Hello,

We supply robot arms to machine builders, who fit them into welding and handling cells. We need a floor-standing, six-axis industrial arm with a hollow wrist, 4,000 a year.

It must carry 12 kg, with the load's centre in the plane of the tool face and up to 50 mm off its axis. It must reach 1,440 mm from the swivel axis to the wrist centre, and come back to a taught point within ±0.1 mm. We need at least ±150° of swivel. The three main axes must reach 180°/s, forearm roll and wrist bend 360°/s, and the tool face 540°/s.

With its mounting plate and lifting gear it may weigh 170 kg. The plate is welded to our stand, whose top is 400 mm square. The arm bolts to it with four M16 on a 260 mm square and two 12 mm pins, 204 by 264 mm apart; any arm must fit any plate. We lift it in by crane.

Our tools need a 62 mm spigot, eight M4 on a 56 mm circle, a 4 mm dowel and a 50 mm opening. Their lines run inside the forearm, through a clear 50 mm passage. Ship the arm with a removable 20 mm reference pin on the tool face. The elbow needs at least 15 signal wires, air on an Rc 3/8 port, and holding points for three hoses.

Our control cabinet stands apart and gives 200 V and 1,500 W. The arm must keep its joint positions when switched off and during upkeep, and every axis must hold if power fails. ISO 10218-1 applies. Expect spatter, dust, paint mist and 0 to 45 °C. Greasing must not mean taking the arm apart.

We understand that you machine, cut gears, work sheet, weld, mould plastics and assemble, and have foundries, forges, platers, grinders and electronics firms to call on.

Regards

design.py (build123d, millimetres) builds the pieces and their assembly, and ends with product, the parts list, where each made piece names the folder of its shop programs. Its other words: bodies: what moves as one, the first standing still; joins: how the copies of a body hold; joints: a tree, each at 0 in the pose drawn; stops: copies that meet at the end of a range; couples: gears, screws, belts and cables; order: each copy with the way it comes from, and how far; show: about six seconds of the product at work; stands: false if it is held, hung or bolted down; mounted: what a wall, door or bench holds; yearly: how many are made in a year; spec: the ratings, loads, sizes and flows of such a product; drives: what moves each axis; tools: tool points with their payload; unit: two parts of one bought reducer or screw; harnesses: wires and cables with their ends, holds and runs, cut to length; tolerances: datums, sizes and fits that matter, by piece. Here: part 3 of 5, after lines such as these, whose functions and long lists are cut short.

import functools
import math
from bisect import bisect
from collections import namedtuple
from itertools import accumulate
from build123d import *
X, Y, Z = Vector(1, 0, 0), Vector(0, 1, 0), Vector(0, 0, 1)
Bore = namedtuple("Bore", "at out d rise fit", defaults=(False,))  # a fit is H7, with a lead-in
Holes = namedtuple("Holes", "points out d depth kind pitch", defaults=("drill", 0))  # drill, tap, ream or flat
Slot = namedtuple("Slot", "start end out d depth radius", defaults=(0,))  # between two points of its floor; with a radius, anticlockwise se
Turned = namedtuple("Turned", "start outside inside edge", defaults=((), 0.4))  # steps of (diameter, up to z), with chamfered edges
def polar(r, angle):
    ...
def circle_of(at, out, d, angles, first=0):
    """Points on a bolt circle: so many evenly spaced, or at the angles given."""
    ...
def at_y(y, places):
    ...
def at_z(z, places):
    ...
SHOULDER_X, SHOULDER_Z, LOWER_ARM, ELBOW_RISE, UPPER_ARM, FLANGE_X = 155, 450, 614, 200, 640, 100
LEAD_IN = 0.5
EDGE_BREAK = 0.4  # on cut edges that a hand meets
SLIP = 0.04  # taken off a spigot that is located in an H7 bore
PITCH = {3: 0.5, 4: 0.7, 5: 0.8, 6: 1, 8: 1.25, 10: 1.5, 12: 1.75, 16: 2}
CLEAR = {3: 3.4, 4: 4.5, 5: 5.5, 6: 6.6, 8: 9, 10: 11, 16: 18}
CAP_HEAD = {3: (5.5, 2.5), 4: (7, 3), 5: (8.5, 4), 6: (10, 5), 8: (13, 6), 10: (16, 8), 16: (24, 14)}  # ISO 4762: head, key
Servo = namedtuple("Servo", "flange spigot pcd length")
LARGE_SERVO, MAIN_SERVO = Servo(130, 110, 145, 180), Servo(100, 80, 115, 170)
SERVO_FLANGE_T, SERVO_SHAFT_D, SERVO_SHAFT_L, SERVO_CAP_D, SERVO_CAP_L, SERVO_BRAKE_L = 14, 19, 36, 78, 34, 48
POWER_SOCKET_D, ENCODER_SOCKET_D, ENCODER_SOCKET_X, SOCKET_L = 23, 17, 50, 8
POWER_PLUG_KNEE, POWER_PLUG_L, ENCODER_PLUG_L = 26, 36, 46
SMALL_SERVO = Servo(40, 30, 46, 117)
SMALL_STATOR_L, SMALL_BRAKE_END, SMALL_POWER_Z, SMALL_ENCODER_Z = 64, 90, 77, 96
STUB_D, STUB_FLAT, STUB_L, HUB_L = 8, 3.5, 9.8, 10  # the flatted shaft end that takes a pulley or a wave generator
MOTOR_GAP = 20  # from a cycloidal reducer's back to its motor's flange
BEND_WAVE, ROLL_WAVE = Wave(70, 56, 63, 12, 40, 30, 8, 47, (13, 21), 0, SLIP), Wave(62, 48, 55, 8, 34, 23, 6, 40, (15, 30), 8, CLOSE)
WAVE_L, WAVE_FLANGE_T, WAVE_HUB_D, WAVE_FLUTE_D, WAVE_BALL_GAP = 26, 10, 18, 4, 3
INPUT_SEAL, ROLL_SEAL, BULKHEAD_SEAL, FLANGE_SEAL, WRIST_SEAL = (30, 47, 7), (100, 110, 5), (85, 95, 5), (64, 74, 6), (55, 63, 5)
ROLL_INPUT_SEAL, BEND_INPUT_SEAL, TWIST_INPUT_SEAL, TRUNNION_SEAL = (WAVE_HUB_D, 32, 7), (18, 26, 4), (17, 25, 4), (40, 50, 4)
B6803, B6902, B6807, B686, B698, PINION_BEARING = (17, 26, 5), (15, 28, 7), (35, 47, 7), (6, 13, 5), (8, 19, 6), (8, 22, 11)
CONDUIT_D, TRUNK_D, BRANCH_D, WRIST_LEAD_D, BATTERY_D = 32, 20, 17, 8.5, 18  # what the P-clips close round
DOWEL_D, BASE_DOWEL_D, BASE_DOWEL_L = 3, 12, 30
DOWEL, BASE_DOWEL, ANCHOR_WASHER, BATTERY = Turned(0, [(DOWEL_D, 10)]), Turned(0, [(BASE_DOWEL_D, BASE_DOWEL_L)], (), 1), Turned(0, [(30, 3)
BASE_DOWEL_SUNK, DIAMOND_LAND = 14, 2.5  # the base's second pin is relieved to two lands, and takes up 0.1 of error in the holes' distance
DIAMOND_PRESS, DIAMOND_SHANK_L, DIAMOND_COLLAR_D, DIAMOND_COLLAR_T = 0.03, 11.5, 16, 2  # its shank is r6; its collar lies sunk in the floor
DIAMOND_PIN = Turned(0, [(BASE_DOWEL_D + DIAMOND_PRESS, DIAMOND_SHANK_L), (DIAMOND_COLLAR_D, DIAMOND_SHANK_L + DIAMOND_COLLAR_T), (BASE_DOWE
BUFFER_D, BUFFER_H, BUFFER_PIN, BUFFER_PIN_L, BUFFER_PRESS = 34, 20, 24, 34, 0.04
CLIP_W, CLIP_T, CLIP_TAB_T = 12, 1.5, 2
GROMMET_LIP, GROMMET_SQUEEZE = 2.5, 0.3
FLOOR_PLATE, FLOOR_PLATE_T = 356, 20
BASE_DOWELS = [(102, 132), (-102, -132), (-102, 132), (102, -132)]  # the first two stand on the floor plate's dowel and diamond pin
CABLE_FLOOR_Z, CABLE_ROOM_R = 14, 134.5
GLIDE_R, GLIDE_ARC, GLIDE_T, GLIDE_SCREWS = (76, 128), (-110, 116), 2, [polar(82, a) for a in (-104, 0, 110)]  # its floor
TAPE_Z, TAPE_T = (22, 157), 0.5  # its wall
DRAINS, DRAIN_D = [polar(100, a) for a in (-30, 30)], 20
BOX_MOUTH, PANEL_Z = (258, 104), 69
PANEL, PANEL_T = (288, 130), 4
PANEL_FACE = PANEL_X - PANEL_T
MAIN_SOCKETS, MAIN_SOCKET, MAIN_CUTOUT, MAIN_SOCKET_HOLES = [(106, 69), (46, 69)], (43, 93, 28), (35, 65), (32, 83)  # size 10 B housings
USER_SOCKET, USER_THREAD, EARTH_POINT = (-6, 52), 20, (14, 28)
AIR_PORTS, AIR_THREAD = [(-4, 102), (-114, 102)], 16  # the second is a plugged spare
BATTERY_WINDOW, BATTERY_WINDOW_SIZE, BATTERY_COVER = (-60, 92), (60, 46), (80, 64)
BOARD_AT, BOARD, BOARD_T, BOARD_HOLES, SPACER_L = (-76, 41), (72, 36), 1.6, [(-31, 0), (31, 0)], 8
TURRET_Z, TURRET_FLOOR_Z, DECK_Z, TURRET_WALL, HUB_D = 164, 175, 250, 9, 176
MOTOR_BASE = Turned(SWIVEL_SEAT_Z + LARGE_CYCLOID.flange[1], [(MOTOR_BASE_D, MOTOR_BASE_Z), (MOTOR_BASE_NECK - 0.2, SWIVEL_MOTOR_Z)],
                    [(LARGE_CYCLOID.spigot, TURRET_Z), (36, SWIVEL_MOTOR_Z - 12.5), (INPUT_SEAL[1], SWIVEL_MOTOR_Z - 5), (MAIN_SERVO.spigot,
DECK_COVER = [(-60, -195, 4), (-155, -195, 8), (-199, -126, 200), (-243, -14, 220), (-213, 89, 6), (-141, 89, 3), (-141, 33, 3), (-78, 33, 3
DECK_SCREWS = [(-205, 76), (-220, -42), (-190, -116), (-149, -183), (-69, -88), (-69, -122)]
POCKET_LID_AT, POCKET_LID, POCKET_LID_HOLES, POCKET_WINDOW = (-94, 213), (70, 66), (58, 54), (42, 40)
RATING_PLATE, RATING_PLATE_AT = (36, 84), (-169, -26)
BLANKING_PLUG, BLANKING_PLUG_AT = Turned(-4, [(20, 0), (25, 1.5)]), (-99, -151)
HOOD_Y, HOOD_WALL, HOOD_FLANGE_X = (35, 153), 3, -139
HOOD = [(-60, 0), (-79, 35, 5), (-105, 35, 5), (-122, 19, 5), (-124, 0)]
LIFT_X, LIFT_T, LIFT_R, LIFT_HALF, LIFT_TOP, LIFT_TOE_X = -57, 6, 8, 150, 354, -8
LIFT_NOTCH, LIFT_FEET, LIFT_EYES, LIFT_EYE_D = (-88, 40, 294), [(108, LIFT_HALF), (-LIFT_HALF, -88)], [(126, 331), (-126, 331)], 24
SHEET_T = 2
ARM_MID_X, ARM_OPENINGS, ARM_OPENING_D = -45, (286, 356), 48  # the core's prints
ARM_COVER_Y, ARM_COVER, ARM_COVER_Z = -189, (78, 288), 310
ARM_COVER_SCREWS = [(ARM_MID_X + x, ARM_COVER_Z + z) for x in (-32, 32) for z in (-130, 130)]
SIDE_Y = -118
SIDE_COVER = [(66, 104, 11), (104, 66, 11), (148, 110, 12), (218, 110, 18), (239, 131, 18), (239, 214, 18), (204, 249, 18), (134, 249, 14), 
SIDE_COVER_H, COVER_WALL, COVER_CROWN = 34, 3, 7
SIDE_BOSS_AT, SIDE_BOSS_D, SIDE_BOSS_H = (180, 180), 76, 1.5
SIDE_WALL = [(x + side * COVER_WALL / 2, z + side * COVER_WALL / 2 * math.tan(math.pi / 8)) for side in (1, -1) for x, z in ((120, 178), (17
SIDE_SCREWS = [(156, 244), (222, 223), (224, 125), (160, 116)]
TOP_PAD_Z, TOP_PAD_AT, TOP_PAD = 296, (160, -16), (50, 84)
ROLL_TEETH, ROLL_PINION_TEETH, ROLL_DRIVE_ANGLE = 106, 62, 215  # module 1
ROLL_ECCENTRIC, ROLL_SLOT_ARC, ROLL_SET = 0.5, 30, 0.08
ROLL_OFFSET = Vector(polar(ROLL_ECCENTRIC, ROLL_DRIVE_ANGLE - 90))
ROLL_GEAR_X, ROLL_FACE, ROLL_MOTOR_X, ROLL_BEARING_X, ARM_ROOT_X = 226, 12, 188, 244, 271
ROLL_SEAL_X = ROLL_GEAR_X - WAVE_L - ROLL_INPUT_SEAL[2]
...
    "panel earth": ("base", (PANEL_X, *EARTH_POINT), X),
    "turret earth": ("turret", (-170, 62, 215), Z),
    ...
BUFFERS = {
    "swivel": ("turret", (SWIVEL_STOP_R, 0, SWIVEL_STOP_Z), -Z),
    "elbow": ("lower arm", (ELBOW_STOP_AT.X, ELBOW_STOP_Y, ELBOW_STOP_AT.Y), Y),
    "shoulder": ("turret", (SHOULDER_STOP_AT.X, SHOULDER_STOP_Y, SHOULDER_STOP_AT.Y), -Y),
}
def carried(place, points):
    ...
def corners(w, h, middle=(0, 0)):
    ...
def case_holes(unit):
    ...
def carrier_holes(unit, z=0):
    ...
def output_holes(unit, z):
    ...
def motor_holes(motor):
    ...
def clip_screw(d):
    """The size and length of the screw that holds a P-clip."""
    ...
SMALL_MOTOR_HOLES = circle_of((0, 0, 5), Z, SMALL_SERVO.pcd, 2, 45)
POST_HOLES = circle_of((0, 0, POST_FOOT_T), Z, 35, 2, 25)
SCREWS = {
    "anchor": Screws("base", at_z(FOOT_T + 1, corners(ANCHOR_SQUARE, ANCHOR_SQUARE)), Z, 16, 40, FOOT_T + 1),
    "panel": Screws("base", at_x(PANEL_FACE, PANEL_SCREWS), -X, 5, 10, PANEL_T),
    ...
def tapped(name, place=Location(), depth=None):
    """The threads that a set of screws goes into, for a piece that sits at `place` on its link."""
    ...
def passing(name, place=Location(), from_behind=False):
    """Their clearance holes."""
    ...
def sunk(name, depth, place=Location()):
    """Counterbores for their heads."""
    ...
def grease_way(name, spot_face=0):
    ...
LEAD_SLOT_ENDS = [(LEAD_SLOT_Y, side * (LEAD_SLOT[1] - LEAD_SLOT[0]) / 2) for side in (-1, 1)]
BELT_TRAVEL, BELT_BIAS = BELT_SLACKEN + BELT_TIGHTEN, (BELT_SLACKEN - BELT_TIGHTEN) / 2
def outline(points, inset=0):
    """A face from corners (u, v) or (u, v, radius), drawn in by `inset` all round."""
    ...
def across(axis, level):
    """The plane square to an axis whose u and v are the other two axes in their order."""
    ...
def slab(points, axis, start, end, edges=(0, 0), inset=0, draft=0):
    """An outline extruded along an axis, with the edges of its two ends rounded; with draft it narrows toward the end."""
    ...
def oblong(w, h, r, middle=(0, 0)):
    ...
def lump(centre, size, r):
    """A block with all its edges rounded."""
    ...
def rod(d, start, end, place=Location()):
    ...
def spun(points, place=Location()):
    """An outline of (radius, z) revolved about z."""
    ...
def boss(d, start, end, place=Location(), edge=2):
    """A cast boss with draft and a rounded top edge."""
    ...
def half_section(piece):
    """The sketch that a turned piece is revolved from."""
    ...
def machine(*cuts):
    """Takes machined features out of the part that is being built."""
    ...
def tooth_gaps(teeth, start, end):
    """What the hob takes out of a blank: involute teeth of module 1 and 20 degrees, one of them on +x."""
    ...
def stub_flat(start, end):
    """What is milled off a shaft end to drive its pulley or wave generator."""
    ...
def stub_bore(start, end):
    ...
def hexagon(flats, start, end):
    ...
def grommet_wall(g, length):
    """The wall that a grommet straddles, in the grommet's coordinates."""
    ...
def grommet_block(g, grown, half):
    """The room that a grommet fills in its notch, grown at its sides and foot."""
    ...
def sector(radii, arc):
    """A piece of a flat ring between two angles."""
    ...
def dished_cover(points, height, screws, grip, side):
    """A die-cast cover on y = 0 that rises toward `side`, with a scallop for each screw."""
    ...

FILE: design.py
def make_left_prong_cover():
    with BuildPart() as cover:
        add(dished_cover(PRONG, PRONG_COVER_H, PRONG_SCREWS, SCREWS["left cover"].grip, 1))
    return cover.part


def make_right_prong_cover():
    with BuildPart() as cover:
        add(dished_cover(PRONG, PRONG_COVER_H, RIGHT_PRONG_SCREWS, SCREWS["right cover"].grip, -1))
    return cover.part


def make_side_cover():
    mouth = (Vector(SIDE_COVER[0][:2]) + Vector(SIDE_COVER[1][:2])) / 2
    grommet = GROMMETS["side"]
    wall = slab(SIDE_WALL, "y", 0, -SIDE_COVER_H + 2, draft=-grommet.draft) - Pos(0, -SIDE_Y, 0) * grommet.place * grommet_block(grommet, 0, 5)
    with BuildPart() as cover:
        add(dished_cover(SIDE_COVER, SIDE_COVER_H, SIDE_SCREWS, SCREWS["side cover"].grip, -1))
        add(spun([(0, SIDE_COVER_H - 1), (SIDE_BOSS_D / 2 + 3, SIDE_COVER_H - 1), (SIDE_BOSS_D / 2, SIDE_COVER_H + SIDE_BOSS_H, 2), (0, SIDE_COVER_H + SIDE_BOSS_H)], seat(at_y(0, [SIDE_BOSS_AT])[0], -Y)))
        add(seat((mouth.X, 0, mouth.Y), -Y, 45) * slab(oblong(20, 30, 2), "z", -1, 28, draft=3), mode=Mode.SUBTRACT)  # the harness enters here
        add(wall & slab(SIDE_COVER, "y", 0, -SIDE_COVER_H, (0, COVER_CROWN), inset=1, draft=3))
    return cover.part


HOOD_PLAN = oblong(110, HOOD_Y[1] - HOOD_Y[0], 2, (-95, sum(HOOD_Y) / 2))


def hood_form():
    with BuildPart() as hood:
        add(slab(HOOD, "y", 0, 160))
        add(slab([(HOOD_FLANGE_X, 0), (HOOD_FLANGE_X + 0.2, HOOD_WALL), (-120, HOOD_WALL), (-120, 0)], "y", 0, 160))
        add(slab(HOOD_PLAN, "z", 0, 40, draft=2), mode=Mode.INTERSECT)
    return hood.part


def make_cable_hood():
    room = [(HOOD[0][0] + 3, -5.5), *HOOD[1:-1], (HOOD[-1][0] - 0.5, -5.5)]
    with BuildPart() as hood:
        add(hood_form())
        add(slab(room, "y", 0, 160, inset=HOOD_WALL) & slab(HOOD_PLAN, "z", -3, 40, inset=HOOD_WALL, draft=2), mode=Mode.SUBTRACT)
        add([spun([(0, -1), (2.7, -1), (3, 4), (0, 4)], Pos(p.X, p.Y)) for p in SCREWS["hood"].points], mode=Mode.SUBTRACT)
    return hood.part


# ======== Plate and sheet. Threads and holes near a bend are drilled after cutting.
COLLAR_SEAT_Z = FLOOR_PLATE_T - BASE_DOWEL_SUNK + DIAMOND_SHANK_L
FLOOR_PLATE_CUTS = [tapped("anchor", Pos(0, 0, -FLOOR_PLATE_T), FLOOR_PLATE_T + 4), Bore((*BASE_DOWELS[0], 0), Z, BASE_DOWEL_D, FLOOR_PLATE_T, True),
                    Bore((*BASE_DOWELS[1], COLLAR_SEAT_Z), Z, DIAMOND_COLLAR_D + 1, FLOOR_PLATE_T - COLLAR_SEAT_Z), Bore((*BASE_DOWELS[1], 0), Z, BASE_DOWEL_D, COLLAR_SEAT_Z, True)]
PANEL_SEAT, BATTERY_COVER_SEAT = seat((PANEL_FACE, 0, 0), X), seat((PANEL_FACE - PANEL_T, 0, 0), X)
PANEL_CUTS = [tapped("main sockets", PANEL_SEAT), Holes(at_z(0, [EARTH_POINT]), -Z, 4, PANEL_T + 2, "tap", PITCH[4]), tapped("battery cover", PANEL_SEAT, PANEL_T + 2),
              Holes(at_z(0, [(BOARD_AT[0] + u, BOARD_AT[1] + v) for u, v in BOARD_HOLES]), -Z, 3, PANEL_T + 2, "tap", PITCH[3])]
BATTERY_COVER_CUTS = [tapped("battery clip", BATTERY_COVER_SEAT, PANEL_T + 2)]
MOUNT_CUTS = [tapped("bend motor", BEND_MOTOR * Pos(0, 0, -MOUNT_T))]
CLAMP_RING_CUTS = [passing("roll mount", ROLL_SEAT * Pos(0, 0, CLAMP_RING_X))]
LIFT_CUTS = [passing("transport bracket")]
SHELF_CUTS = [tapped("posts")]


def flat_sketch(points, holes=(), windows=()):
    """A blank: its outline, less round holes (places, diameter) and windows."""
    with BuildSketch() as blank:
        add(outline(points))
        for places, d in holes:
            with Locations(*places):
                Circle(d / 2, mode=Mode.SUBTRACT)
        for window in windows:
            add(outline(window), mode=Mode.SUBTRACT)
    return blank.sketch


def floor_plate_blank():
    return flat_sketch(oblong(FLOOR_PLATE, FLOOR_PLATE, 3))


def make_floor_plate():
    with BuildPart() as plate:
        extrude(floor_plate_blank(), FLOOR_PLATE_T)
        chamfer(plate.edges().filter_by(Plane.XY), EDGE_BREAK)
        machine(*FLOOR_PLATE_CUTS)
    return plate.part


def connector_plate_blank():
    holes = [([(p.Y, p.Z) for p in SCREWS["panel"].points], CLEAR[5]), ([USER_SOCKET], USER_THREAD + 0.4), (AIR_PORTS, AIR_THREAD + 0.4)]
    windows = [*[oblong(*MAIN_CUTOUT, 2, at) for at in MAIN_SOCKETS], oblong(*BATTERY_WINDOW_SIZE, 6, BATTERY_WINDOW)]
    return flat_sketch(oblong(*PANEL, 4, (0, PANEL_Z)), holes, windows)


def make_connector_plate():
    with BuildPart() as plate:
        extrude(connector_plate_blank(), PANEL_T)
        machine(*PANEL_CUTS)
    return plate.part


def battery_cover_blank():
    return flat_sketch(oblong(*BATTERY_COVER, 3, BATTERY_WINDOW), [([(p.Y, p.Z) for p in SCREWS["battery cover"].points], CLEAR[3])])


def make_battery_cover():
    with BuildPart() as cover:
        extrude(battery_cover_blank(), PANEL_T)
        machine(*BATTERY_COVER_CUTS)
    return cover.part


def turret_cover_blank():
    return flat_sketch(DECK_COVER, [(DECK_SCREWS, CLEAR[5]), ([BLANKING_PLUG_AT], BLANKING_PLUG.outside[0][0] - 0.4)])


def make_turret_cover():
    with BuildPart() as cover:
        extrude(turret_cover_blank(), SHEET_T)
    return cover.part


def pocket_lid_blank():
    return flat_sketch(oblong(*POCKET_LID, 5), [(corners(*POCKET_LID_HOLES), CLEAR[5])])


def make_pocket_lid():
    with BuildPart() as lid:
        extrude(pocket_lid_blank(), SHEET_T)
    return lid.part


def glide_plate_blank():
    with BuildSketch() as blank:
        add(sector(GLIDE_R, GLIDE_ARC))
        fillet(blank.vertices(), 4)
        with Locations(*GLIDE_SCREWS):
            Circle(CLEAR[5] / 2, mode=Mode.SUBTRACT)
        with Locations(*DRAINS):
            Circle(4, mode=Mode.SUBTRACT)
    return blank.sketch


def make_glide_plate():
    with BuildPart() as plate:
        extrude(glide_plate_blank(), GLIDE_T, dir=Z)
    return plate.part


def arm_cover_blank():
    return flat_sketch(oblong(*ARM_COVER, 6, (ARM_MID_X, ARM_COVER_Z)), [(ARM_COVER_SCREWS, CLEAR[5])])


def make_arm_cover():
    with BuildPart() as cover:
        extrude(arm_cover_blank(), SHEET_T)
    return cover.part


def hatch_cover_blank():
    return flat_sketch(oblong(*HATCH_COVER, 5), [([(p.X - HATCHES[0][0], 0) for p in SCREWS["hatches"].points[:2]], CLEAR[4])])


def make_hatch_cover():
    with BuildPart() as cover:
        extrude(hatch_cover_blank(), SHEET_T)
    return cover.part


def motor_mount_blank():
    slots = [oblong(BELT_TRAVEL + CLEAR[4], CLEAR[4], 2.2, (MOUNT_SLOT_X + BELT_TRAVEL / 2, y)) for y in MOUNT_SLOT_Y]
    return flat_sketch(oblong(*MOUNT, 5, (MOUNT_SHIFT, 0)), [([(0, 0)], SMALL_SERVO.spigot + 0.3)], slots)


def make_motor_mount():
    with BuildPart() as mount:
        extrude(motor_mount_blank(), MOUNT_T)
        machine(*MOUNT_CUTS)
    return mount.part


def lug_plate_blank():
    with BuildSketch() as blank:
        Circle(LUG_PLATE_D / 2)
        SlotCenterToCenter(2 * LUG_R, 17, rotation=90)
        Circle(30.2, mode=Mode.SUBTRACT)
        with PolarLocations(LUG_R, 2, 90):
            Circle(CLEAR[6] / 2, mode=Mode.SUBTRACT)
        with Locations(*[(p.Y, p.Z - ELBOW_RISE) for p in SCREWS["bore ring"].points]):
            Circle(CLEAR[3] / 2, mode=Mode.SUBTRACT)
    return blank.sketch


def make_lug_plate():
    with BuildPart() as plate:
        extrude(lug_plate_blank(), LUG_PLATE_T)
    return plate.part


def clamp_ring_blank():
    with BuildSketch() as blank:
        Circle(CLAMP_RING[0] / 2)
        Circle(CLAMP_RING[1] / 2, mode=Mode.SUBTRACT)
    return blank.sketch


def make_clamp_ring():
    with BuildPart() as ring:
        extrude(clamp_ring_blank(), CLAMP_RING_T)
        machine(*CLAMP_RING_CUTS)
    return ring.part


def lift_outline(toe):
    """The transport bracket seen from the front, with its feet reaching down to `toe`."""
    (left, _), (_, right), relief = *LIFT_FEET, DECK_Z + LIFT_T + LIFT_R + 4
    return [(-LIFT_HALF, toe, 5), (right, toe, 5), (right, LIFT_NOTCH[2], 10), (LIFT_NOTCH[1], LIFT_NOTCH[2], 10), (LIFT_NOTCH[1], relief, 3), (left, relief, 3),
            (left, toe, 5), (LIFT_HALF, toe, 5), (LIFT_HALF, LIFT_TOP, 8), (-LIFT_HALF, LIFT_TOP, 8)]


def make_transport_bracket():
    side = [(LIFT_X, LIFT_TOP), (LIFT_X, DECK_Z, LIFT_R + LIFT_T), (LIFT_TOE_X, DECK_Z), (LIFT_TOE_X, DECK_Z + LIFT_T), (LIFT_X + LIFT_T, DECK_Z + LIFT_T, LIFT_R), (LIFT_X + LIFT_T, LIFT_TOP)]
    with BuildPart() as bracket:
        add(slab(side, "y", -LIFT_HALF, LIFT_HALF))
        extrude(across("x", LIFT_X) * flat_sketch(lift_outline(DECK_Z - 20), [(LIFT_EYES, LIFT_EYE_D)]), 60, dir=X, mode=Mode.INTERSECT)
        fillet(bracket.edges().filter_by(Axis.Z).group_by(Axis.X)[-1], 5)
        machine(*LIFT_CUTS)
    return bracket.part


def make_equipment_bracket():
    (back, step, front), low, t = SHELF_X, TOP_PAD_Z, SHELF_T
    side = [(front, low), (step, low, 2 * t), (step, SHELF_TOP - t, t), (back, SHELF_TOP - t), (back, SHELF_TOP), (step + t, SHELF_TOP, 2 * t), (step + t, low + t, t), (front, low + t)]
    with BuildPart() as bracket:
        add(slab(side, "y", *SHELF_Y))
        machine(passing("shelf"), *SHELF_CUTS)
    return bracket.part


def make_connector_guard():
    (low, high), t = GUARD_Z, SHEET_T
    side = [(GUARD_X, high), (GUARD_X, low, 2 * t), (LOBE_X, low, 2 * t), (LOBE_X, GUARD_LEG_Z), (LOBE_X - t, GUARD_LEG_Z), (LOBE_X - t, low + t, t), (GUARD_X + t, low + t, t), (GUARD_X + t, high)]
    with BuildPart() as guard:
        add(slab(side, "y", *GUARD_Y))
        add(slab([(GUARD_LEG_Y, 200), (GUARD_LEG_Y, high, 3), (0, high), (0, 200)], "x", LOBE_X - 5, LOBE_X + 1), mode=Mode.SUBTRACT)  # clears the tool cable
        machine(passing("guard"))
    return guard.part


# ======== Turned pieces; z runs along the axis, counted as on the link
MOTOR_BASE_CUTS = [tapped("swivel motor"), *grease_way("swivel in"), Holes([p + Z * 20 for p in SCREWS["swivel case"].points], -Z, CLEAR[6], 33)]

ROLL_MOUNT_CUTS = [*[Slot(*(p.rotate(Axis.Z, side * ROLL_SLOT_ARC / 2) + Z * (CLAMP_RING_T + 5.3) for side in (1, -1)), -Z, ROLL_SLOT_W, 5.3, math.hypot(p.X, p.Y)) for p in passing("roll mount", ROLL_SEAT).points],
                   Bore(ROLL_OFFSET + Z * (ROLL_GEAR_X - WAVE_L), Z, ROLL_WAVE.od, 2, True), Bore(ROLL_OFFSET + Z * ROLL_SEAL_X, Z, *ROLL_INPUT_SEAL[1:], True),
                   Bore(ROLL_OFFSET + Z * (ROLL_MOTOR_X - 0.5), Z, SMALL_SERVO.spigot, ROLL_SEAL_X - ROLL_MOTOR_X + 0.5, True),
                   tapped("roll reducer", ROLL_SEAT), Holes([p + Z * 12 for p in tapped("roll motor", ROLL_SEAT).points], Z, 4, 13.5, "tap", PITCH[4])]
ROLL_PINION_CUTS = [sunk("roll pinion", ROLL_FACE - SCREWS["roll pinion"].grip, ROLL_DRIVE * Rot(0, 0, ROLL_PINION_TURN)), passing("roll pinion", ROLL_DRIVE * Rot(0, 0, ROLL_PINION_TURN))]
ROLL_GEAR_CUTS = [sunk("roll output", ROLL_GEAR_X - ROLL_GEAR.start, ROLL_OUTPUT), passing("roll output", ROLL_OUTPUT)._replace(depth=22), Holes([LEAD_POST_SEAT.position], -Z, 4, LEAD_POST_STUD_L + 1, "tap", PITCH[4]),
                  Slot(*at_z(ROLL_SHAFT.start, LEAD_SLOT_ENDS), -Z, LEAD_SLOT[0], ROLL_SHAFT.start - ROLL_GEAR.start)]
ROLL_SHAFT_CUTS = [Holes(at_z(ROLL_SHAFT.start, [(p.X, p.Y) for p in ROLL_GEAR_CUTS[1].points]), -Z, CLEAR[5], 27), Slot(*at_z(ROLL_SHAFT.start + 26, LEAD_SLOT_ENDS), -Z, LEAD_SLOT[0], 26)]
ROLL_CAP_CUTS = [sunk("roll cap", 4.5, ROLL_AXIS), passing("roll cap", ROLL_AXIS)]
BORE_RING_CUTS = [passing("bore ring", ROLL_AXIS)]
POST_CUTS = [Holes(at_z(0, [(p.X, p.Y) for p in POST_HOLES]), -Z, CLEAR[4], POST_FOOT_T + 0.5)]
BEND_HOUSING_CUTS = [passing("bend reducer", LEFT), *[cut._replace(points=carried(LEFT.inverse(), cut.points), out=Z) for cut in grease_way("bend out")]]
TRUNNION_CUTS = [passing("trunnion", RIGHT)]
PINION_CAP_CUTS = [passing("pinion cap", PINION_CAP_SEAT)]
FLANGE_CUTS = [tapped("ring gear", ALONG_X), tapped("tool plate", ALONG_X), Holes(circle_of((0, 0, FLANGE_X), Z, 56, [90]), Z, 4, 6, "ream")]
FLANGE_CAP_CUTS = [sunk("flange cap", 3.2, ALONG_X), passing("flange cap", ALONG_X)]
TOOL_PLATE_CUTS = [passing("tool plate", ALONG_X)]
TOOL_PIN_CUTS = [tapped("tool pin", ALONG_X)]


def end_thread(z, out):
    """The M3 thread in a shaft's end."""
    return Holes([Vector(0, 0, z)], out, 3, 8, "tap", PITCH[3])


BEND_SHAFT_CUTS = [end_thread(BEND_SHAFT.start, -Z), end_thread(PRONG_Y + STUB_L, Z)]
TWIST_SHAFT_CUTS = [end_thread(PRONG_Y + STUB_L, Z)]
PULLEY_FLAT, WAVE_FLAT = (PRONG_Y + 1.5, PRONG_Y + HUB_L), (BEND_SHAFT.start - 0.2, BEND_SHAFT.outside[0][1] - 1.5)


def make_swivel_motor_base():
    with BuildPart() as base:
        revolve(half_section(MOTOR_BASE), Axis.Z)
        machine(*MOTOR_BASE_CUTS)
    return base.part


def make_roll_motor_mount():
    with BuildPart() as mount:
        revolve(half_section(ROLL_MOUNT), Axis.Z)
        add(rod(ROLL_SEAT_D + 1, *MOUNT_GROOVE[1:]) - rod(*MOUNT_GROOVE), mode=Mode.SUBTRACT)
        machine(*ROLL_MOUNT_CUTS)
    return mount.part


def make_roll_pinion():
    with BuildPart() as pinion:
        revolve(half_section(ROLL_PINION), Axis.Z)
        add(tooth_gaps(ROLL_PINION_TEETH, ROLL_PINION.start, ROLL_GEAR_X + ROLL_FACE), mode=Mode.SUBTRACT)
        machine(*ROLL_PINION_CUTS)
    return pinion.part


def make_roll_gear():
    with BuildPart() as gear:
        revolve(half_section(ROLL_GEAR), Axis.Z)
        add(tooth_gaps(ROLL_TEETH, ROLL_GEAR_X, ROLL_GEAR_X + ROLL_FACE), mode=Mode.SUBTRACT)
        machine(*ROLL_GEAR_CUTS)
    return gear.part


def make_roll_shaft():
    with BuildPart() as shaft:
        revolve(half_section(ROLL_SHAFT), Axis.Z)
        machine(*ROLL_SHAFT_CUTS)
    return shaft.part


def make_roll_bearing_cap():
    with BuildPart() as cap:
        revolve(half_section(ROLL_CAP), Axis.Z)
        machine(*ROLL_CAP_CUTS)
    return cap.part


def make_bore_ring():
    with BuildPart() as ring:
        revolve(half_section(BORE_RING), Axis.Z)
        machine(*BORE_RING_CUTS)
    return ring.part


def make_hose_post():
    with BuildPart() as post:
        revolve(half_section(POST), Axis.Z)
        machine(*POST_CUTS)
    return post.part


def make_bend_bearing_housing():
    with BuildPart() as housing:
        revolve(half_section(BEND_HOUSING), Axis.Z)
        add(rod(*CIRCLIP_GROOVE), mode=Mode.SUBTRACT)
        machine(*BEND_HOUSING_CUTS)
    return housing.part


def make_bend_input_shaft():
    with BuildPart() as shaft:
        revolve(half_section(BEND_SHAFT), Axis.Z)
        add([stub_flat(*WAVE_FLAT), stub_flat(*PULLEY_FLAT)], mode=Mode.SUBTRACT)
        machine(*BEND_SHAFT_CUTS)
    return shaft.part


def make_trunnion():
    with BuildPart() as trunnion:
        revolve(half_section(TRUNNION), Axis.Z)
        machine(*TRUNNION_CUTS)
    return trunnion.part


def make_twist_input_shaft():
    with BuildPart() as shaft:
        revolve(half_section(TWIST_SHAFT), Axis.Z)
        add(tooth_gaps(INPUT_TEETH, *GEAR_Y), mode=Mode.SUBTRACT)
        add(stub_flat(*PULLEY_FLAT), mode=Mode.SUBTRACT)
        machine(*TWIST_SHAFT_CUTS)
    return shaft.part


def make_idler_gear():
    with BuildPart() as gear:
        revolve(half_section(IDLER), Axis.Z)
        add(tooth_gaps(IDLER_TEETH, *GEAR_Y), mode=Mode.SUBTRACT)
    return gear.part


def make_pinion_drive_gear():
    with BuildPart() as gear:
        revolve(half_section(DRIVE_GEAR), Axis.Z)
        add(tooth_gaps(DRIVE_TEETH, *DRIVE_GEAR_Y), mode=Mode.SUBTRACT)
        add(lump((KEYWAY_TO / 2, 0, KEY_Z), (KEYWAY_TO, KEY[1], 20), 0), mode=Mode.SUBTRACT)
    return gear.part


def make_pinion_cap():
    with BuildPart() as cap:
        revolve(half_section(PINION_CAP), Axis.Z)
        machine(*PINION_CAP_CUTS)
    return cap.part


def make_tool_flange():
    with BuildPart() as flange:
        revolve(half_section(FLANGE), Axis.Z)
        machine(*FLANGE_CUTS)
    return flange.part


def make_flange_bearing_cap():
    with BuildPart() as cap:
        revolve(half_section(FLANGE_CAP), Axis.Z)
        machine(*FLANGE_CAP_CUTS)
    return cap.part


def make_tool_plate():
    with BuildPart() as plate:
        revolve(half_section(TOOL_PLATE), Axis.Z)
        machine(*TOOL_PLATE_CUTS)
    return plate.part


def make_tool_pin():
    with BuildPart() as pin:
        revolve(half_section(TOOL_PIN), Axis.Z)
        machine(*TOOL_PIN_CUTS)
    return pin.part


def make_guide_tube():
    with BuildPart() as tube:
        revolve(half_section(GUIDE_TUBE), Axis.Z)
        add(rod(TOOL_BORE, GUIDE_TUBE.start, GUIDE_TUBE.outside[-1][1]), mode=Mode.SUBTRACT)
    return tube.part


# ======== Bought units
def power_socket(motor):
    """Where the power plug screws on; a motor's shaft points to -z, its sockets to +x."""
    return seat((motor.flange / 2 + 10, 0, motor.length - SERVO_CAP_L - SERVO_BRAKE_L - 22), X)


def encoder_socket(motor):
    return seat((ENCODER_SOCKET_X, 0, motor.length - SERVO_CAP_L / 2), X)


def make_servo_stator(motor):
    end, reliefs = motor.length - SERVO_CAP_L - SERVO_BRAKE_L, motor_holes(motor)
    with BuildPart() as stator:
        with BuildSketch():
            Rectangle(motor.flange, motor.flange)
            Circle(motor.pcd / 2 + 10, mode=Mode.INTERSECT)
        extrude(amount=SERVO_FLANGE_T)
        with BuildSketch(Plane.XY.offset(SERVO_FLANGE_T)):  # the frame, with a pair of ribs beside each screw
            Circle(motor.flange / 2)
            with PolarLocations(motor.pcd / 2 - 12, 4, 45):
                RectangleRounded(24, 25, 2)
            with Locations(*[(p.X, p.Y) for p in reliefs]):
                Circle(8.5, mode=Mode.SUBTRACT)
        extrude(amount=end - SERVO_FLANGE_T)
        add(spun([(0, -4), (motor.spigot / 2 - 0.6, -4), ((motor.spigot - SLIP) / 2, -3.4), ((motor.spigot - SLIP) / 2, 0), (0, 0)]))
        add([power_socket(motor) * lump((0, 0, -10), (38, 38, 20), 3), rod(POWER_SOCKET_D, 0, SOCKET_L, power_socket(motor))])
        add([rod(motor.flange * 0.5 + 1, 12, end - 4), rod(25.1, -5, end)], mode=Mode.SUBTRACT)
        machine(Holes(reliefs, Z, CLEAR[8], SERVO_FLANGE_T))
    return stator.part


def make_servo_brake(motor):
    start, end, r = motor.length - SERVO_CAP_L - SERVO_BRAKE_L, motor.length - SERVO_CAP_L, motor.flange / 2
    with BuildPart() as brake:
        with BuildSketch(Plane.XY.offset(start)):  # cooling fins
            Circle(r - 0.5)
            with PolarLocations(r, 28):
                Rectangle(11, 6, mode=Mode.SUBTRACT)
        extrude(amount=26)
        add(boss(2 * r - 10, start + 26, end, edge=4))
        add([boss(13, start + 26, end - 3, Pos(polar(r - 6, a))) for a in range(45, 360, 90)])
        add([rod(25.1, start, end), rod(62, start + 9.9, start + 16.1)], mode=Mode.SUBTRACT)
    return brake.part


def make_servo_encoder():
    socket = encoder_socket(Servo(0, 0, 0, SERVO_CAP_L))
    with BuildPart() as encoder:
        add(boss(SERVO_CAP_D, 0, SERVO_CAP_L, edge=4))
        add([socket * lump((0, 0, -12), (30, 27, 24), 3), rod(ENCODER_SOCKET_D, 0, SOCKET_L, socket)])
        add(rod(50, 0, 20), mode=Mode.SUBTRACT)
        cap_screws = [Pos(p) for p in circle_of((0, 0, SERVO_CAP_L - 9), Z, SERVO_CAP_D - 7, 4, 45)]
        add([rod(9, 0, 10, place) for place in cap_screws], mode=Mode.SUBTRACT)
        add([place * make_screw(3, 6) for place in cap_screws])
    return encoder.part


def make_servo_rotor(motor):
    brake, cap = motor.length - SERVO_CAP_L - SERVO_BRAKE_L, motor.length - SERVO_CAP_L
    steps = [(SERVO_SHAFT_D, -4.5), (25, 13), (motor.flange * 0.5, brake - 5), (25, brake + 10), (60, brake + 16), (25, cap), (10, cap + 10), (44, cap + 12)]
    with BuildPart() as rotor:  # shaft, magnets, brake disc and code disc
        revolve(half_section(Turned(-SERVO_SHAFT_L, steps, [(5, 18 - SERVO_SHAFT_L)])), Axis.Z)
        add(lump((SERVO_SHAFT_D / 2 - 0.5, 0, -22), (6, 6, 24), 0))  # key, DIN 6885
    return rotor.part


def make_power_plug():
    with BuildPart() as plug:
        revolve(half_section(Turned(0, [(29, 14), (24, POWER_PLUG_KNEE + 12)], [(POWER_SOCKET_D, SOCKET_L + 1)], 1)), Axis.Z)
        add([rod(d, start, end, seat((0, 0, POWER_PLUG_KNEE), X)) for d, start, end in ((20, 0, 26), (23, 26, POWER_PLUG_L))])
    return plug.part


def make_encoder_plug():
    with BuildPart() as plug:
        revolve(half_section(Turned(0, [(22, 14), (18, 34), (20, ENCODER_PLUG_L)], [(ENCODER_SOCKET_D, SOCKET_L + 1)], 0.8)), Axis.Z)
    return plug.part


def small_servo_frame(start):
    with BuildSketch(Plane.XY.offset(start)) as frame:
        RectangleRounded(SMALL_SERVO.flange, SMALL_SERVO.flange, 4)
        with PolarLocations(SMALL_SERVO.pcd / 2 + 2, 4, 45):
            Rectangle(12, 24, mode=Mode.SUBTRACT)
    return frame.sketch


def make_small_servo_stator():
    with BuildPart() as stator:
        add(slab(oblong(SMALL_SERVO.flange, SMALL_SERVO.flange, 4), "z", 0, 5))
        extrude(small_servo_frame(5), SMALL_STATOR_L - 5)
        add(rod(SMALL_SERVO.spigot - SLIP, -2.5, 0))
        add([rod(10.1, -3, SMALL_STATOR_L), rod(19, 8, SMALL_STATOR_L - 4)], mode=Mode.SUBTRACT)
        machine(Holes(SMALL_MOTOR_HOLES, Z, CLEAR[4], 5))
    return stator.part


def make_small_servo_brake():
    with BuildPart() as brake:
        extrude(small_servo_frame(SMALL_STATOR_L), SMALL_BRAKE_END - SMALL_STATOR_L)
        add([rod(10.1, SMALL_STATOR_L, SMALL_BRAKE_END), rod(27, SMALL_STATOR_L + 5.9, SMALL_STATOR_L + 9.1)], mode=Mode.SUBTRACT)
        add(lump((20, 0, SMALL_POWER_Z), (13, 10.5, 7.5), 0), mode=Mode.SUBTRACT)  # socket for power and brake
    return brake.part


def make_small_servo_encoder():
    with BuildPart() as encoder:
        extrude(small_servo_frame(SMALL_BRAKE_END), SMALL_SERVO.length - SMALL_BRAKE_END)
        add([rod(26, SMALL_BRAKE_END, SMALL_BRAKE_END + 12), lump((20, 0, SMALL_ENCODER_Z), (10, 11, 5), 0)], mode=Mode.SUBTRACT)
    return encoder.part


def make_small_servo_rotor():
    shoulder, brake, cap = WRIST_MOTOR_Y - PRONG_Y, SMALL_STATOR_L, SMALL_BRAKE_END
    steps = [(STUB_D - 0.02, shoulder), (10, 9), (18, brake - 5), (10, brake + 6), (26, brake + 9), (10, cap + 6), (22, cap + 7.5)]
    with BuildPart() as rotor:
        revolve(half_section(Turned(shoulder - STUB_L, steps, [(3, shoulder - STUB_L + 8.5)], 0.2)), Axis.Z)
        add(stub_flat(shoulder - HUB_L, shoulder - 1.5), mode=Mode.SUBTRACT)
    return rotor.part


def main_races(unit, gap):
    """The two angular-contact bearings between a cycloidal reducer's carrier and case."""
    r = unit.out_d / 2 + gap
    return [[(r, z - 3), (r + 3, z), (r, z + 3)] for z in (14, unit.length - 10)]


def make_cycloid_case(unit):
    r, bore, (low, high), end = (unit.spigot - SLIP) / 2, unit.out_d / 2 + 0.05, unit.flange, unit.length - 2
    front, back = main_races(unit, 0.05)
    groove = [(r, high + 6), (r - 1.6, high + 6), (r - 1.6, high + 8.8), (r, high + 8.8)]
    with BuildPart() as case:
        add(spun([(bore, 4), (r, 4), (r, low), (unit.od / 2, low), (unit.od / 2, high), (r, high), *groove, (r, end - 1), (r - 1, end), (bore, end), *back[::-1], *front[::-1]]))
        add([rod(4, 23, 42, Pos(polar(bore, 9 * k))) for k in range(40)])  # the ring of pins
        machine(Holes(case_holes(unit), -Z, CLEAR[unit.screw], high - low))
    return case.part


def make_cycloid_carrier(unit):
    r, (front, back) = (unit.out_d - SLIP) / 2, main_races(unit, -SLIP / 2)
    cranks = [Pos(polar(unit.crank_r + 3, a)) for a in (0, 120, 240)]
    with BuildPart() as carrier:
        add(spun([(16, 0), (r - 0.6, 0), (r, 0.6), *front, (r, 22), (16, 22)]))
        add([rod(20, 22, 43, Pos(polar(r - 20, a))) for a in (60, 180, 300)])
        add(spun([(16, 43), (r, 43), *back, (r, unit.length), (16, unit.length)]))
        add([rod(d, 0, depth, place) for place in cranks for d, depth in ((unit.planet_d + 8, 11), (12.1, unit.length - 4))], mode=Mode.SUBTRACT)
        add([rod(unit.out_screw, 0, 20, Pos(p)) for p in carrier_holes(unit)], mode=Mode.SUBTRACT)
    return carrier.part


def make_cycloid_discs(unit):
    """Three planet wheels on their cranks, and the two lobed discs; the lobes stand clear of the pins"""
    r = unit.out_d / 2 - 2.2
    with BuildPart() as discs:
        for z, turn in ((23, 0), (33, 180 / 39)):
            with BuildSketch(Plane.XY.offset(z)):
                Circle(r)
                with PolarLocations(r + 1, 39, turn):
                    Circle(2.8, mode=Mode.SUBTRACT)
                with PolarLocations(unit.out_d / 2 - 20, 3, 60):
                    Circle(12, mode=Mode.SUBTRACT)
                Circle(16.5, mode=Mode.SUBTRACT)
            extrude(amount=9)
        for angle in (0, 120, 240):
            add([rod(d, 4, end, Pos(polar(unit.crank_r + 3, angle))) for d, end in ((12, unit.length - 4), (unit.planet_d + 5.8, 10))])
    return discs.part


def make_cycloid_pinion(unit):
    """The input gear, in its motor's coordinates."""
    tip = 3 - unit.length - MOTOR_GAP
    with BuildPart() as pinion:
        revolve(half_section(Turned(tip, [(16, -42), (INPUT_SEAL[0], -4.5)], [(9.5, tip + 5), (5.5, -SERVO_SHAFT_L - 0.5), (SERVO_SHAFT_D + 0.02, -4.5)], 0.6)), Axis.Z)
        add(lump((SERVO_SHAFT_D / 2 - 0.3, 0, -20), (6, 6.04, 32), 0), mode=Mode.SUBTRACT)  # keyway 6 D10 for the motor's key 6 h9, DIN 6885
    return pinion.part


def make_cycloid_o_ring(unit):
    with BuildPart() as ring:
        with Locations((0, 0, unit.flange[1] + 7.4)):
            Torus(unit.spigot / 2 - 0.62, 1)
    return ring.part


def make_mount_o_ring():
    with BuildPart() as ring:
        Torus(sum(MOUNT_RING) / 2, MOUNT_RING[1] / 2)
    return ring.part


def make_wave_case(unit):
    r, cup, step = unit.out_d / 2 + 0.03, unit.cup_d / 2, WAVE_L - WAVE_FLANGE_T
    with BuildPart() as case:  # circular spline and the outer ring of the output bearing
        add(spun([(r, 2), (unit.spigot / 2, 2), (unit.spigot / 2, step), ((unit.od - SLIP) / 2, step, 0.6), ((unit.od - SLIP) / 2, WAVE_L, 0.6), (cup + 0.1, WAVE_L),
                  (cup + 0.1, 17), (cup + 0.6, 17), (cup + 0.6, 9.5), (r, 9.5), (r, 8), (r + 2.5, 5.5), (r, 3)]))
        machine(Holes(circle_of((0, 0, WAVE_L), Z, unit.pcd, unit.screws, 180 / unit.screws), Z, CLEAR[3], WAVE_FLANGE_T))
    return case.part


def make_wave_flexspline(unit):
    r, cup, holes = (unit.out_d - unit.play) / 2, unit.cup_d / 2, output_holes(unit, 11)
    with BuildPart() as flexspline:
        add(spun([(0, 0), (r, 0, 0.6), (r, 3), (r + 2.5, 5.5), (r, 8), (r, 10), (cup, 10), (cup, 25), (cup - 0.6, 25), (cup - 0.6, 11), (0, 11)]))
        if unit.out_thread:
            add([rod(4, 0, unit.out_thread, Pos(p.X, p.Y)) for p in holes], mode=Mode.SUBTRACT)
        else:
            machine(Holes(holes, Z, 7.6, 4, "flat"), Holes(holes, Z, CLEAR[4], 12), Bore((0, 0, 0), Z, B698[1] + 0.01, 11, True))
            machine(Holes(circle_of((0, 0, 11), Z, B698[1] + 1, 4), Z, WAVE_FLUTE_D, 12))  # flutes lead the grease past the tail bearing
    return flexspline.part


def make_wave_generator(unit):
    start, end = unit.hub
    with BuildPart() as generator:
        add(rod(unit.cup_d - 1.3, 18, 24))
        add(rod(unit.cup_d - 14, 21, 24), mode=Mode.SUBTRACT)  # the cam is dished inside its bearing
        add(rod(WAVE_HUB_D, start, end))
        chamfer(generator.edges().filter_by(GeomType.CIRCLE).group_by(Axis.Z)[-1], LEAD_IN)
        add([stub_bore(end - HUB_L, end), rod(13, 0, end - HUB_L)], mode=Mode.SUBTRACT)
        machine(Holes(circle_of((0, 0, 24), Z, unit.cup_d - 7.6, 12), Z, WAVE_BALL_GAP, 7))  # grease passes between the bearing's balls
    return generator.part


def pinion_flank(r, side):
    """How far a flank of the hypoid pinion lies from the middle of its tooth, at radius r."""
    return side * (PINION_LEAD / PINION_STARTS / 4 + (PINION_D / 2 - r) * math.tan(math.radians(PINION_FLANKS[side])))


def make_hypoid_pinion():
    root, tip, pitch = PINION_D / 2 - HYPOID_ROOT, PINION_D / 2 + 1.2, PINION_LEAD / PINION_STARTS
    gap = Plane.XZ * outline([(r, pitch * (side > 0) - pinion_flank(r, side)) for r, side in ((root, -1), (tip, -1), (tip, 1), (root, 1))])
    groove = Solid.sweep(gap, Wire([Edge.make_helix(PINION_LEAD, PINION_LEAD, PINION_D / 2, lefthand=True)]), is_frenet=True)
    with BuildPart() as pinion:
        revolve(Rot(0, 0, 90) * half_section(PINION), Axis.Z)
        for start in range(PINION_STARTS):
            for turn in range(-5, -1):
                add(Rot(0, 0, 360 * start / PINION_STARTS) * Pos(0, 0, turn * PINION_LEAD) * groove, mode=Mode.SUBTRACT)
        add([make_key(), rod(3, PINION.start, PINION.start + 8)], mode=Mode.SUBTRACT)
    return pinion.part


def ring_flank(r, x, side):
    """The point of a ring gear's flank at radius r and level x: the farthest that the pinion's flank reaches as the two turn."""
    rise, angles = x - PINION_AT[0], []
    for off in (k / 4 for k in range(-8, 5)):
        height = PINION_AT[1] + off
        along = math.sqrt(r ** 2 - height ** 2)
        turns = (along - pinion_flank(math.hypot(rise, off), side) - side * HYPOID_PLAY / 2) / PINION_LEAD - math.atan2(off, rise) / math.tau
        angles.append(math.degrees(math.atan2(height, along)) + 360 * turns * PINION_STARTS / RING_TEETH)
    return Vector(*polar(r, min(angles) if side > 0 else max(angles)), x)


def make_hypoid_ring():
    toe, heel = RING_FACE[0] / 2 - 0.1, RING_FACE[1] / 2 + 0.1
    sections = []
    for x in (RING_TIP_X - 0.1, RING_TIP_X + 1 + HYPOID_ROOT):
        a, b = ([ring_flank(toe + (heel - toe) * k / 6, x, side) for k in range(7)] for side in (-1, 1))
        sections.append(Wire([Edge.make_spline(a), Edge.make_line(a[-1], b[-1]), Edge.make_spline(b[::-1]), Edge.make_line(b[0], a[0])]))
    gap = Solid.make_loft(sections, ruled=True)
    with BuildPart() as ring:
        revolve(half_section(RING_GEAR), Axis.Z)
        chamfer(ring.edges().group_by(Axis.Z)[-1], 0.3)
        add([Rot(0, 0, 360 * k / RING_TEETH) * gap for k in range(RING_TEETH)], mode=Mode.SUBTRACT)
        machine(sunk("ring gear", RING_SINK, ALONG_X), passing("ring gear", ALONG_X))
    return ring.part


def make_pulley(teeth):
    r = teeth * BELT_PITCH / (2 * math.pi) - 0.38
    with BuildPart() as pulley:
        with BuildSketch(Plane.XY.offset(5)):
            Circle(r)
            with PolarLocations(r - 0.3, teeth):
                Circle(0.98, mode=Mode.SUBTRACT)
        extrude(amount=7)
        add([rod(19, 0, 4), rod(2 * r + 4, 4, 5), rod(2 * r + 4, 12, 13)])
        add([stub_bore(0, HUB_L), rod(14, HUB_L, 13)], mode=Mode.SUBTRACT)
    return pulley.part


def make_belt(teeth, span):
    """From the wrist's pulley at the origin to the motor's on +x, drawn down to the land between its teeth"""
    big, small = (n * BELT_PITCH / (2 * math.pi) for n in (teeth, PULLEY_TEETH))
    lean = math.degrees(math.acos((big - small) / span))
    with BuildPart() as belt:
        with BuildSketch():
            for over, mode in ((0.8, Mode.ADD), (-0.38, Mode.SUBTRACT)):
                (a, b), (c, d) = polar(big + over, lean), polar(small + over, lean)
                with BuildLine():
                    Line((a, b), (span + c, d))
                    ThreePointArc((span + c, d), (span + small + over, 0), (span + c, -d))
                    Line((span + c, -d), (a, -b))
                    ThreePointArc((a, -b), (-big - over, 0), (a, b))
                make_face(mode=mode)
        extrude(amount=BELT_W / 2, both=True)
    return belt.part


def make_ball_bearing_ring(size, outer):
    """One ring of a sealed deep-groove bearing; balls and seals go with the outer one, and run in the inner one's groove."""
    bore, outside, w = size
    land = bore + 0.32 * (outside - bore)
    with BuildPart() as ring:
        revolve(half_section(Turned(0, [(outside, w)], [(land + 0.4, w)], 0.3) if outer else Turned(0, [(land, w)], [(bore, w)], 0.1)), Axis.Z)
        r, gap = land / 2, 0 if outer else 0.03
        add(spun([(r + 0.4, w / 2 - 0.9 - gap), (r - 0.5 - gap, w / 2), (r + 0.4, w / 2 + 0.9 + gap)]), mode=Mode.ADD if outer else Mode.SUBTRACT)
    return ring.part


def make_bearing_ring(size, outer):
    """One ring of a thin-section bearing; the balls or rollers are a ridge on the inner ring."""
    bore, outside, w = size[0] / 2, size[1] / 2, size[2]
    low, high = bore + 0.33 * (outside - bore), bore + 0.7 * (outside - bore)
    deep, half = 0.12 * (outside - bore), 0.25 * w
    with BuildPart() as ring:
        if outer:
            add(spun([(outside, 0, 0.4), (outside, w, 0.4), (high, w), (high, w / 2 + half), (high + deep, w / 2), (high, w / 2 - half), (high, 0)]))
        else:
            add(spun([(bore, 0, 0.4), (bore, w, 0.4), (low, w), (low, w / 2 + half), (high - 0.03, w / 2 + half), (high + deep - 0.03, w / 2),
                      (high - 0.03, w / 2 - half), (low, w / 2 - half), (low, 0)]))
    return ring.part


@functools.cache
def make_shaft_seal(size):
    r, h, w = size[0] / 2, (size[1] - size[0]) / 2, size[2]
    shape = [(0.9, 0), (1, 0.1), (1, 0.9), (0.9, 1), (0.72, 1), (0.72, 0.28), (0.4, 0.28), (0.4, 0.95), (0.22, 0.95), (0, 0.72), (0.16, 0.28), (0.18, 0)]
    with BuildPart() as seal:
        add(spun([(r + a * h, b * w) for a, b in shape]))
    return seal.part


def make_circlip():
    d, z, _ = CIRCLIP_GROOVE
    with BuildPart() as clip:
        with BuildSketch(Plane.XY.offset(z)):
            Circle(d / 2)
            with Locations((0.4, 0)):
                Circle(11.4, mode=Mode.SUBTRACT)
            with Locations((d / 2, 0)):
                Rectangle(8, 7, mode=Mode.SUBTRACT)
        extrude(amount=1.2)
    return clip.part


@functools.cache
def make_key():
    with BuildPart() as key:
        with BuildSketch(Plane.YZ.offset(KEY_FLOOR)):
            with Locations((0, KEY_Z)):
                SlotOverall(KEY[2], KEY[1], rotation=90)
        extrude(amount=KEY[0])
    return key.part


def make_plain_part(piece):
    """A dowel, washer, shim, bush, plug or cell."""
    with BuildPart() as part:
        revolve(half_section(piece), Axis.Z)
    return part.part


def make_diamond_pin():
    """Its head is relieved along x, which points to the round dowel."""
    d, top = DIAMOND_PIN.outside[-1]
    waist = DIAMOND_LAND / 2 + math.sqrt((d ** 2 - DIAMOND_LAND ** 2) / 12)
    with BuildPart() as pin:
        revolve(half_section(DIAMOND_PIN), Axis.Z)
        with BuildSketch(Plane.XY.offset(BASE_DOWEL_SUNK)):  # four flats, 60 degrees to each other
            Circle(d)
            Polygon((waist, 0), (0, waist * math.sqrt(3)), (-waist, 0), (0, -waist * math.sqrt(3)), mode=Mode.SUBTRACT)
        extrude(amount=top - BASE_DOWEL_SUNK, mode=Mode.SUBTRACT)
    return pin.part


@functools.cache
def make_screw(d, length, head="cap"):
    across_head, key = CAP_HEAD[d]
    top, r = (d, across_head / 2) if head == "cap" else (0.55 * d, 0.95 * d)
    crown = [(r, 0.9 * d), (r - 0.1 * d, d)] if head == "cap" else [(r, 0.1 * d), (0.75 * r, 0.4 * d), (0.42 * r, top)]
    with BuildPart() as screw:
        add(spun([(0, -length), (0.4 * d, -length), (d / 2, 0.1 * d - length), (d / 2, 0), (r, 0), *crown, (0, top)]))
        add(hexagon(key, 0.45 * top, top), mode=Mode.SUBTRACT)
    return screw.part


def make_end_screw():
    with BuildPart() as screw:
        add(spun([(0, -7), (1.5, -7), (1.5, 0), (5.5, 0), (5.5, 1), (2.85, 1), (2.2, 2.2), (1.3, 2.65), (0, 2.65)]))
        add(hexagon(2, 1.4, 2.65), mode=Mode.SUBTRACT)
    return screw.part


def make_earth_screw():
    with BuildPart() as screw:
        add(Pos(0, 0, 0.5) * make_screw(4, 6))
        with BuildSketch():  # toothed lock washer
            Circle(4)
            with PolarLocations(4, 8):
                Rectangle(1.2, 1, mode=Mode.SUBTRACT)
        extrude(amount=0.5)
    return screw.part


def make_rating_plate():
    with BuildPart() as plate:
        with BuildSketch():
            RectangleRounded(*RATING_PLATE, 2)
        extrude(amount=0.5)
    return plate.part


def make_grease_plug(d):
    with BuildPart() as plug:
        revolve(half_section(Turned(-PLUGS[d][1], [(d, 0)])), Axis.Z)
        add(hexagon(d / 2, -d / 2, 0), mode=Mode.SUBTRACT)
    return plug.part


def make_stop_buffer():
    with BuildPart() as buffer:  # the pin runs right through its tyre, and has a thread to pull it by
        revolve(half_section(Turned(-BUFFER_PIN_L, [(BUFFER_PIN + BUFFER_PRESS, 0), (BUFFER_D, BUFFER_H)], (), 1)), Axis.Z)
        machine(Holes([Z * BUFFER_H], Z, 8, 12, "tap", PITCH[8]))
    return buffer.part


def make_lead_bush():
    with BuildPart() as bush:
        with BuildSketch():
            SlotOverall(LEAD_SLOT[1] + 0.2, LEAD_SLOT[0] + 0.2, rotation=90)
            Circle(WRIST_LEAD_D / 2, mode=Mode.SUBTRACT)
        extrude(amount=LEAD_BUSH_L)
    return bush.part

def make_grommet(g):
    with BuildPart() as grommet:
        add(grommet_block(g, GROMMET_LIP, g.wall / 2 + GROMMET_LIP))
        add(grommet_wall(g, 2 * g.w), mode=Mode.SUBTRACT)
        add(grommet_block(g, GROMMET_SQUEEZE, g.wall / 2 + GROMMET_LIP))
        add(rod(g.bore, -g.w, g.w), mode=Mode.SUBTRACT)
    return grommet.part


def make_lead_post():
    eye = seat((0, 0, LEAD_POST_L), Y)
    with BuildPart() as post:
        add([rod(4, -LEAD_POST_STUD_L, 0), hexagon(7, 0, LEAD_POST_L - 3), rod(WRIST_LEAD_D + 2 * CLIP_T, -4, 4, eye)])
        add(rod(WRIST_LEAD_D, -5, 5, eye), mode=Mode.SUBTRACT)
    return post.part


def make_glide_tape():
    with BuildPart() as tape:
        extrude(Plane.XY.offset(TAPE_Z[0]) * sector((CABLE_ROOM_R - TAPE_T, CABLE_ROOM_R), GLIDE_ARC), TAPE_Z[1] - TAPE_Z[0], dir=Z)
    return tape.part


def clip_eye(d):
    """The middle of a P-clip's loop."""
    return Vector(d / 2 + 8, 0, d / 2 + CLIP_T)


@functools.cache
def make_p_clip(d):
    eye = seat(clip_eye(d), Y)
    with BuildPart() as clip:
        add(slab([(-6, -CLIP_W / 2, 4), (clip_eye(d).X, -CLIP_W / 2), (clip_eye(d).X, CLIP_W / 2), (-6, CLIP_W / 2, 4)], "z", 0, CLIP_TAB_T))
        add(rod(d + 2 * CLIP_T - 0.2, -CLIP_W / 2, CLIP_W / 2, eye))
        add([rod(d, -CLIP_W, CLIP_W, eye), rod(clip_screw(d)[0] + 0.3, -1, 3)], mode=Mode.SUBTRACT)
    return clip.part


def make_main_socket(code):
    w, h, high = MAIN_SOCKET
    with BuildPart() as socket:
        add(slab(oblong(w, h, 5), "z", 0, 5))
        add(slab(oblong(w, h - 20, 5), "z", 5, high))
        add(slab(oblong(MAIN_CUTOUT[0] - 1, MAIN_CUTOUT[1] - 1, 2), "z", -8, 0))  # contact insert
        add(slab(oblong(34, 64, 3), "z", high - 12, high), mode=Mode.SUBTRACT)
        add([rod(4, high - 12, high - 1, Pos(p)) for p in code])
        for side in (-1, 1):  # the latch's two levers, which hook over the plug's pegs
            add(slab([(-9, 10, 4), (9, 10, 4), (9, 46, 4), (-22, 50, 4), (-56, 44, 3), (-56, 36, 3), (-14, 30, 4)], "x", side * (w / 2 + 0.5), side * (w / 2 + 2.5)))
            add(rod(9, w / 2 - 1, w / 2 + 4, seat((0, 0, 16), X * side)))
        add(lump((0, -53, 40), (w + 4, 6, 8), 1))
        add(rod(5, -w, w, seat((0, 0, high + 10), X)), mode=Mode.SUBTRACT)
        machine(Holes(at_z(5, corners(*MAIN_SOCKET_HOLES)), Z, CLEAR[4], 5))
    return socket.part


def make_main_plug(code, hood):
    w, h, high = MAIN_SOCKET
    with BuildPart() as plug:
        add(slab([(10 - h / 2, high), (h / 2 - 10, high), (h / 2 - 10, high + hood - 6, 16), (10 - h / 2, high + hood, 10)], "x", -w / 2, w / 2))
        fillet([e for e in plug.edges() if abs(e.center().X) > w / 2 - 0.1 and e.center().Z > high + 1], 5)
        add(slab(oblong(33.8, 63.8, 3), "z", high - 11, high))
        add(rod(5, -w / 2 - 4, w / 2 + 4, seat((0, 0, high + 10), X)))
        add([rod(4.4, high - 11, high, Pos(p)) for p in code], mode=Mode.SUBTRACT)
        add(Pos(0, -8, high + hood) * hexagon(24, -8, 5))  # gland of the cabinet's cable, with its saddle
        add([boss(22, high + hood + 5, high + hood + 17, Pos(0, -8), 4), lump((0, -8, high + hood + 10), (38, 12, 7), 2)])
    return plug.part


def make_user_socket():
    with BuildPart() as socket:  # with its dust cap
        revolve(half_section(Turned(-12, [(USER_THREAD, 0), (27, 3), (22, 7), (26, 18)], (), 0.8)), Axis.Z)
    return socket.part


def make_air_port():
    with BuildPart() as port:  # Rc 3/8 outside, plugged; push-in for 8 mm tube inside
        add([hexagon(22, 0, 18), rod(AIR_THREAD, -12, 0)])
        add([hexagon(8, 12, 18), rod(8, -12, 4)], mode=Mode.SUBTRACT)
    return port.part


def make_panel_nut(d):
    with BuildPart() as nut:
        add(hexagon(d + 4, 0, 4))
        add(rod(d, 0, 4), mode=Mode.SUBTRACT)
    return nut.part


def make_spacer():
    with BuildPart() as spacer:
        add([hexagon(5.5, 0, SPACER_L), rod(3, -4, 0)])
        add(rod(3, 2, SPACER_L), mode=Mode.SUBTRACT)
    return spacer.part


def make_clip_spacer():
    with BuildPart() as spacer:
        add([hexagon(8, 0, LOOP_SPACER_L), rod(5, -8, 0)])
        add(rod(5, LOOP_SPACER_L - 10, LOOP_SPACER_L), mode=Mode.SUBTRACT)
    return spacer.part


def make_battery_board():
    with BuildPart() as board:
        extrude(flat_sketch([p[:2] for p in oblong(*BOARD, 0)], [(BOARD_HOLES, 3.2)]), BOARD_T)
    return board.part


# ======== Assembly
FRAMES = {"base": BASE, "turret": TURRET, "lower arm": LOWER, "elbow": ELBOW, "upper arm": UPPER, "wrist": WRIST, "flange": HAND,
          "swivel rotor": TURRET, "shoulder rotor": TURRET, "elbow rotor": ELBOW, "roll pinion": ELBOW}
MAIN_MOTORS = {"swivel": (TURRET * SWIVEL_MOTOR, MAIN_SERVO, 200), "shoulder": (TURRET * SHOULDER_MOTOR, LARGE_SERVO, 170), "elbow": (ELBOW * ELBOW_MOTOR, MAIN_SERVO, 200)}
POWER_PLUGS = {name: place * power_socket(motor) * Rot(0, 0, turn) for name, (place, motor, turn) in MAIN_MOTORS.items()}
ENCODER_PLUGS = {name: place * encoder_socket(motor) for name, (place, motor, _) in MAIN_MOTORS.items()}
DOWEL_PLACES = [*(WRIST * seat(p, -Y) for p in at_y(CASE_SEAT_Y + 4.5, CASE_DOWELS)), *(ELBOW * seat(p + X * SEAM_DOWEL_DEPTH, -X) for p in SEAM_DOWELS)]
BASE_DOWEL_SEAT, DIAMOND_PIN_SEAT = (seat(p, Z, math.degrees(math.atan2(p.Y, p.X))) for p in at_z(-BASE_DOWEL_SUNK, BASE_DOWELS[:2]))
INPUT_SEAL_SEAT, ON_HUB = seat((0, 0, -5.5), -Z), Pos(0, 0, HUB_L)


def on_panel(at):
    return seat((PANEL_FACE, *at), -X, 180)


def belt_seat(motor_x, y):
    return seat((0, y, 0), -Y, math.degrees(math.atan2(WRIST_MOTOR_Z, motor_x)))


def screw_name(screws):
    return f"{'Screw' if screws.head == 'cap' else 'Cover screw'} M{screws.d}x{screws.length}"


def screw_places(name):
    return [FRAMES[s.body] * seat(p, s.out) for s in SCREWS.values() if screw_name(s) == name for p in s.points]


def screw_copies(joint):
    """The names of the screws of one screwed joint."""
    name = screw_name(SCREWS[joint])
    before = sum(len(SCREWS[other].points) for other in list(SCREWS)[:list(SCREWS).index(joint)] if screw_name(SCREWS[other]) == name)
    return [f"{name}-{before + k + 1}" for k in range(len(SCREWS[joint].points))]


def plug_places(d):
    return [FRAMES[link] * seat(at, out) for link, at, out, _, thread_d in GREASE.values() if thread_d == d]


def plug_copy(name):
    d = GREASE[name][4]
    return f"{PLUGS[d][0]}-{[n for n in GREASE if GREASE[n][4] == d].index(name) + 1}"


def earth_copy(name):
    return f"Earth screw-{list(EARTHS).index(name) + 1}"


def buffer_copy(name):
    return f"Stop buffer-{list(BUFFERS).index(name) + 1}"


def screws_of(body):
    """All that is screwed into a link, and its pressed-in stop buffer."""
    fittings = [copy(name) for table, copy in ((GREASE, plug_copy), (EARTHS, earth_copy), (BUFFERS, buffer_copy)) for name in table if table[name][0] == body]
    return fittings + [copy for joint, s in SCREWS.items() if s.body == body for copy in screw_copies(joint)]


if __name__ == "__main__":
    hose_post = make_hose_post()
    hatch_cover = make_hatch_cover()
    motor_mount = make_motor_mount()
    main_motor_stator = make_servo_stator(MAIN_SERVO)
    main_motor_brake = make_servo_brake(MAIN_SERVO)
    main_motor_encoder = make_servo_encoder()
    main_motor_rotor = make_servo_rotor(MAIN_SERVO)
    power_plug = make_power_plug()
    encoder_plug = make_encoder_plug()
    small_motor_stator = make_small_servo_stator()
    small_motor_brake = make_small_servo_brake()
    small_motor_encoder = make_small_servo_encoder()
    small_motor_rotor = make_small_servo_rotor()
    input_bearing_outer = make_ball_bearing_ring(B6803, True)
    input_bearing_inner = make_ball_bearing_ring(B6803, False)
    idler_bearing_outer = make_ball_bearing_ring(B686, True)
    idler_bearing_inner = make_ball_bearing_ring(B686, False)
    input_seal = make_shaft_seal(INPUT_SEAL)
    pulley = make_pulley(PULLEY_TEETH)
    end_screw = make_end_screw()
    anchor_washer = make_plain_part(ANCHOR_WASHER)
    dowel = make_plain_part(DOWEL)
    user_socket = make_user_socket()
    air_port = make_air_port()
    port_nut = make_panel_nut(AIR_THREAD)
    earth_screw = make_earth_screw()
    spacer = make_spacer()
    conduit_clip = make_p_clip(CONDUIT_D)
    trunk_clip = make_p_clip(TRUNK_D)
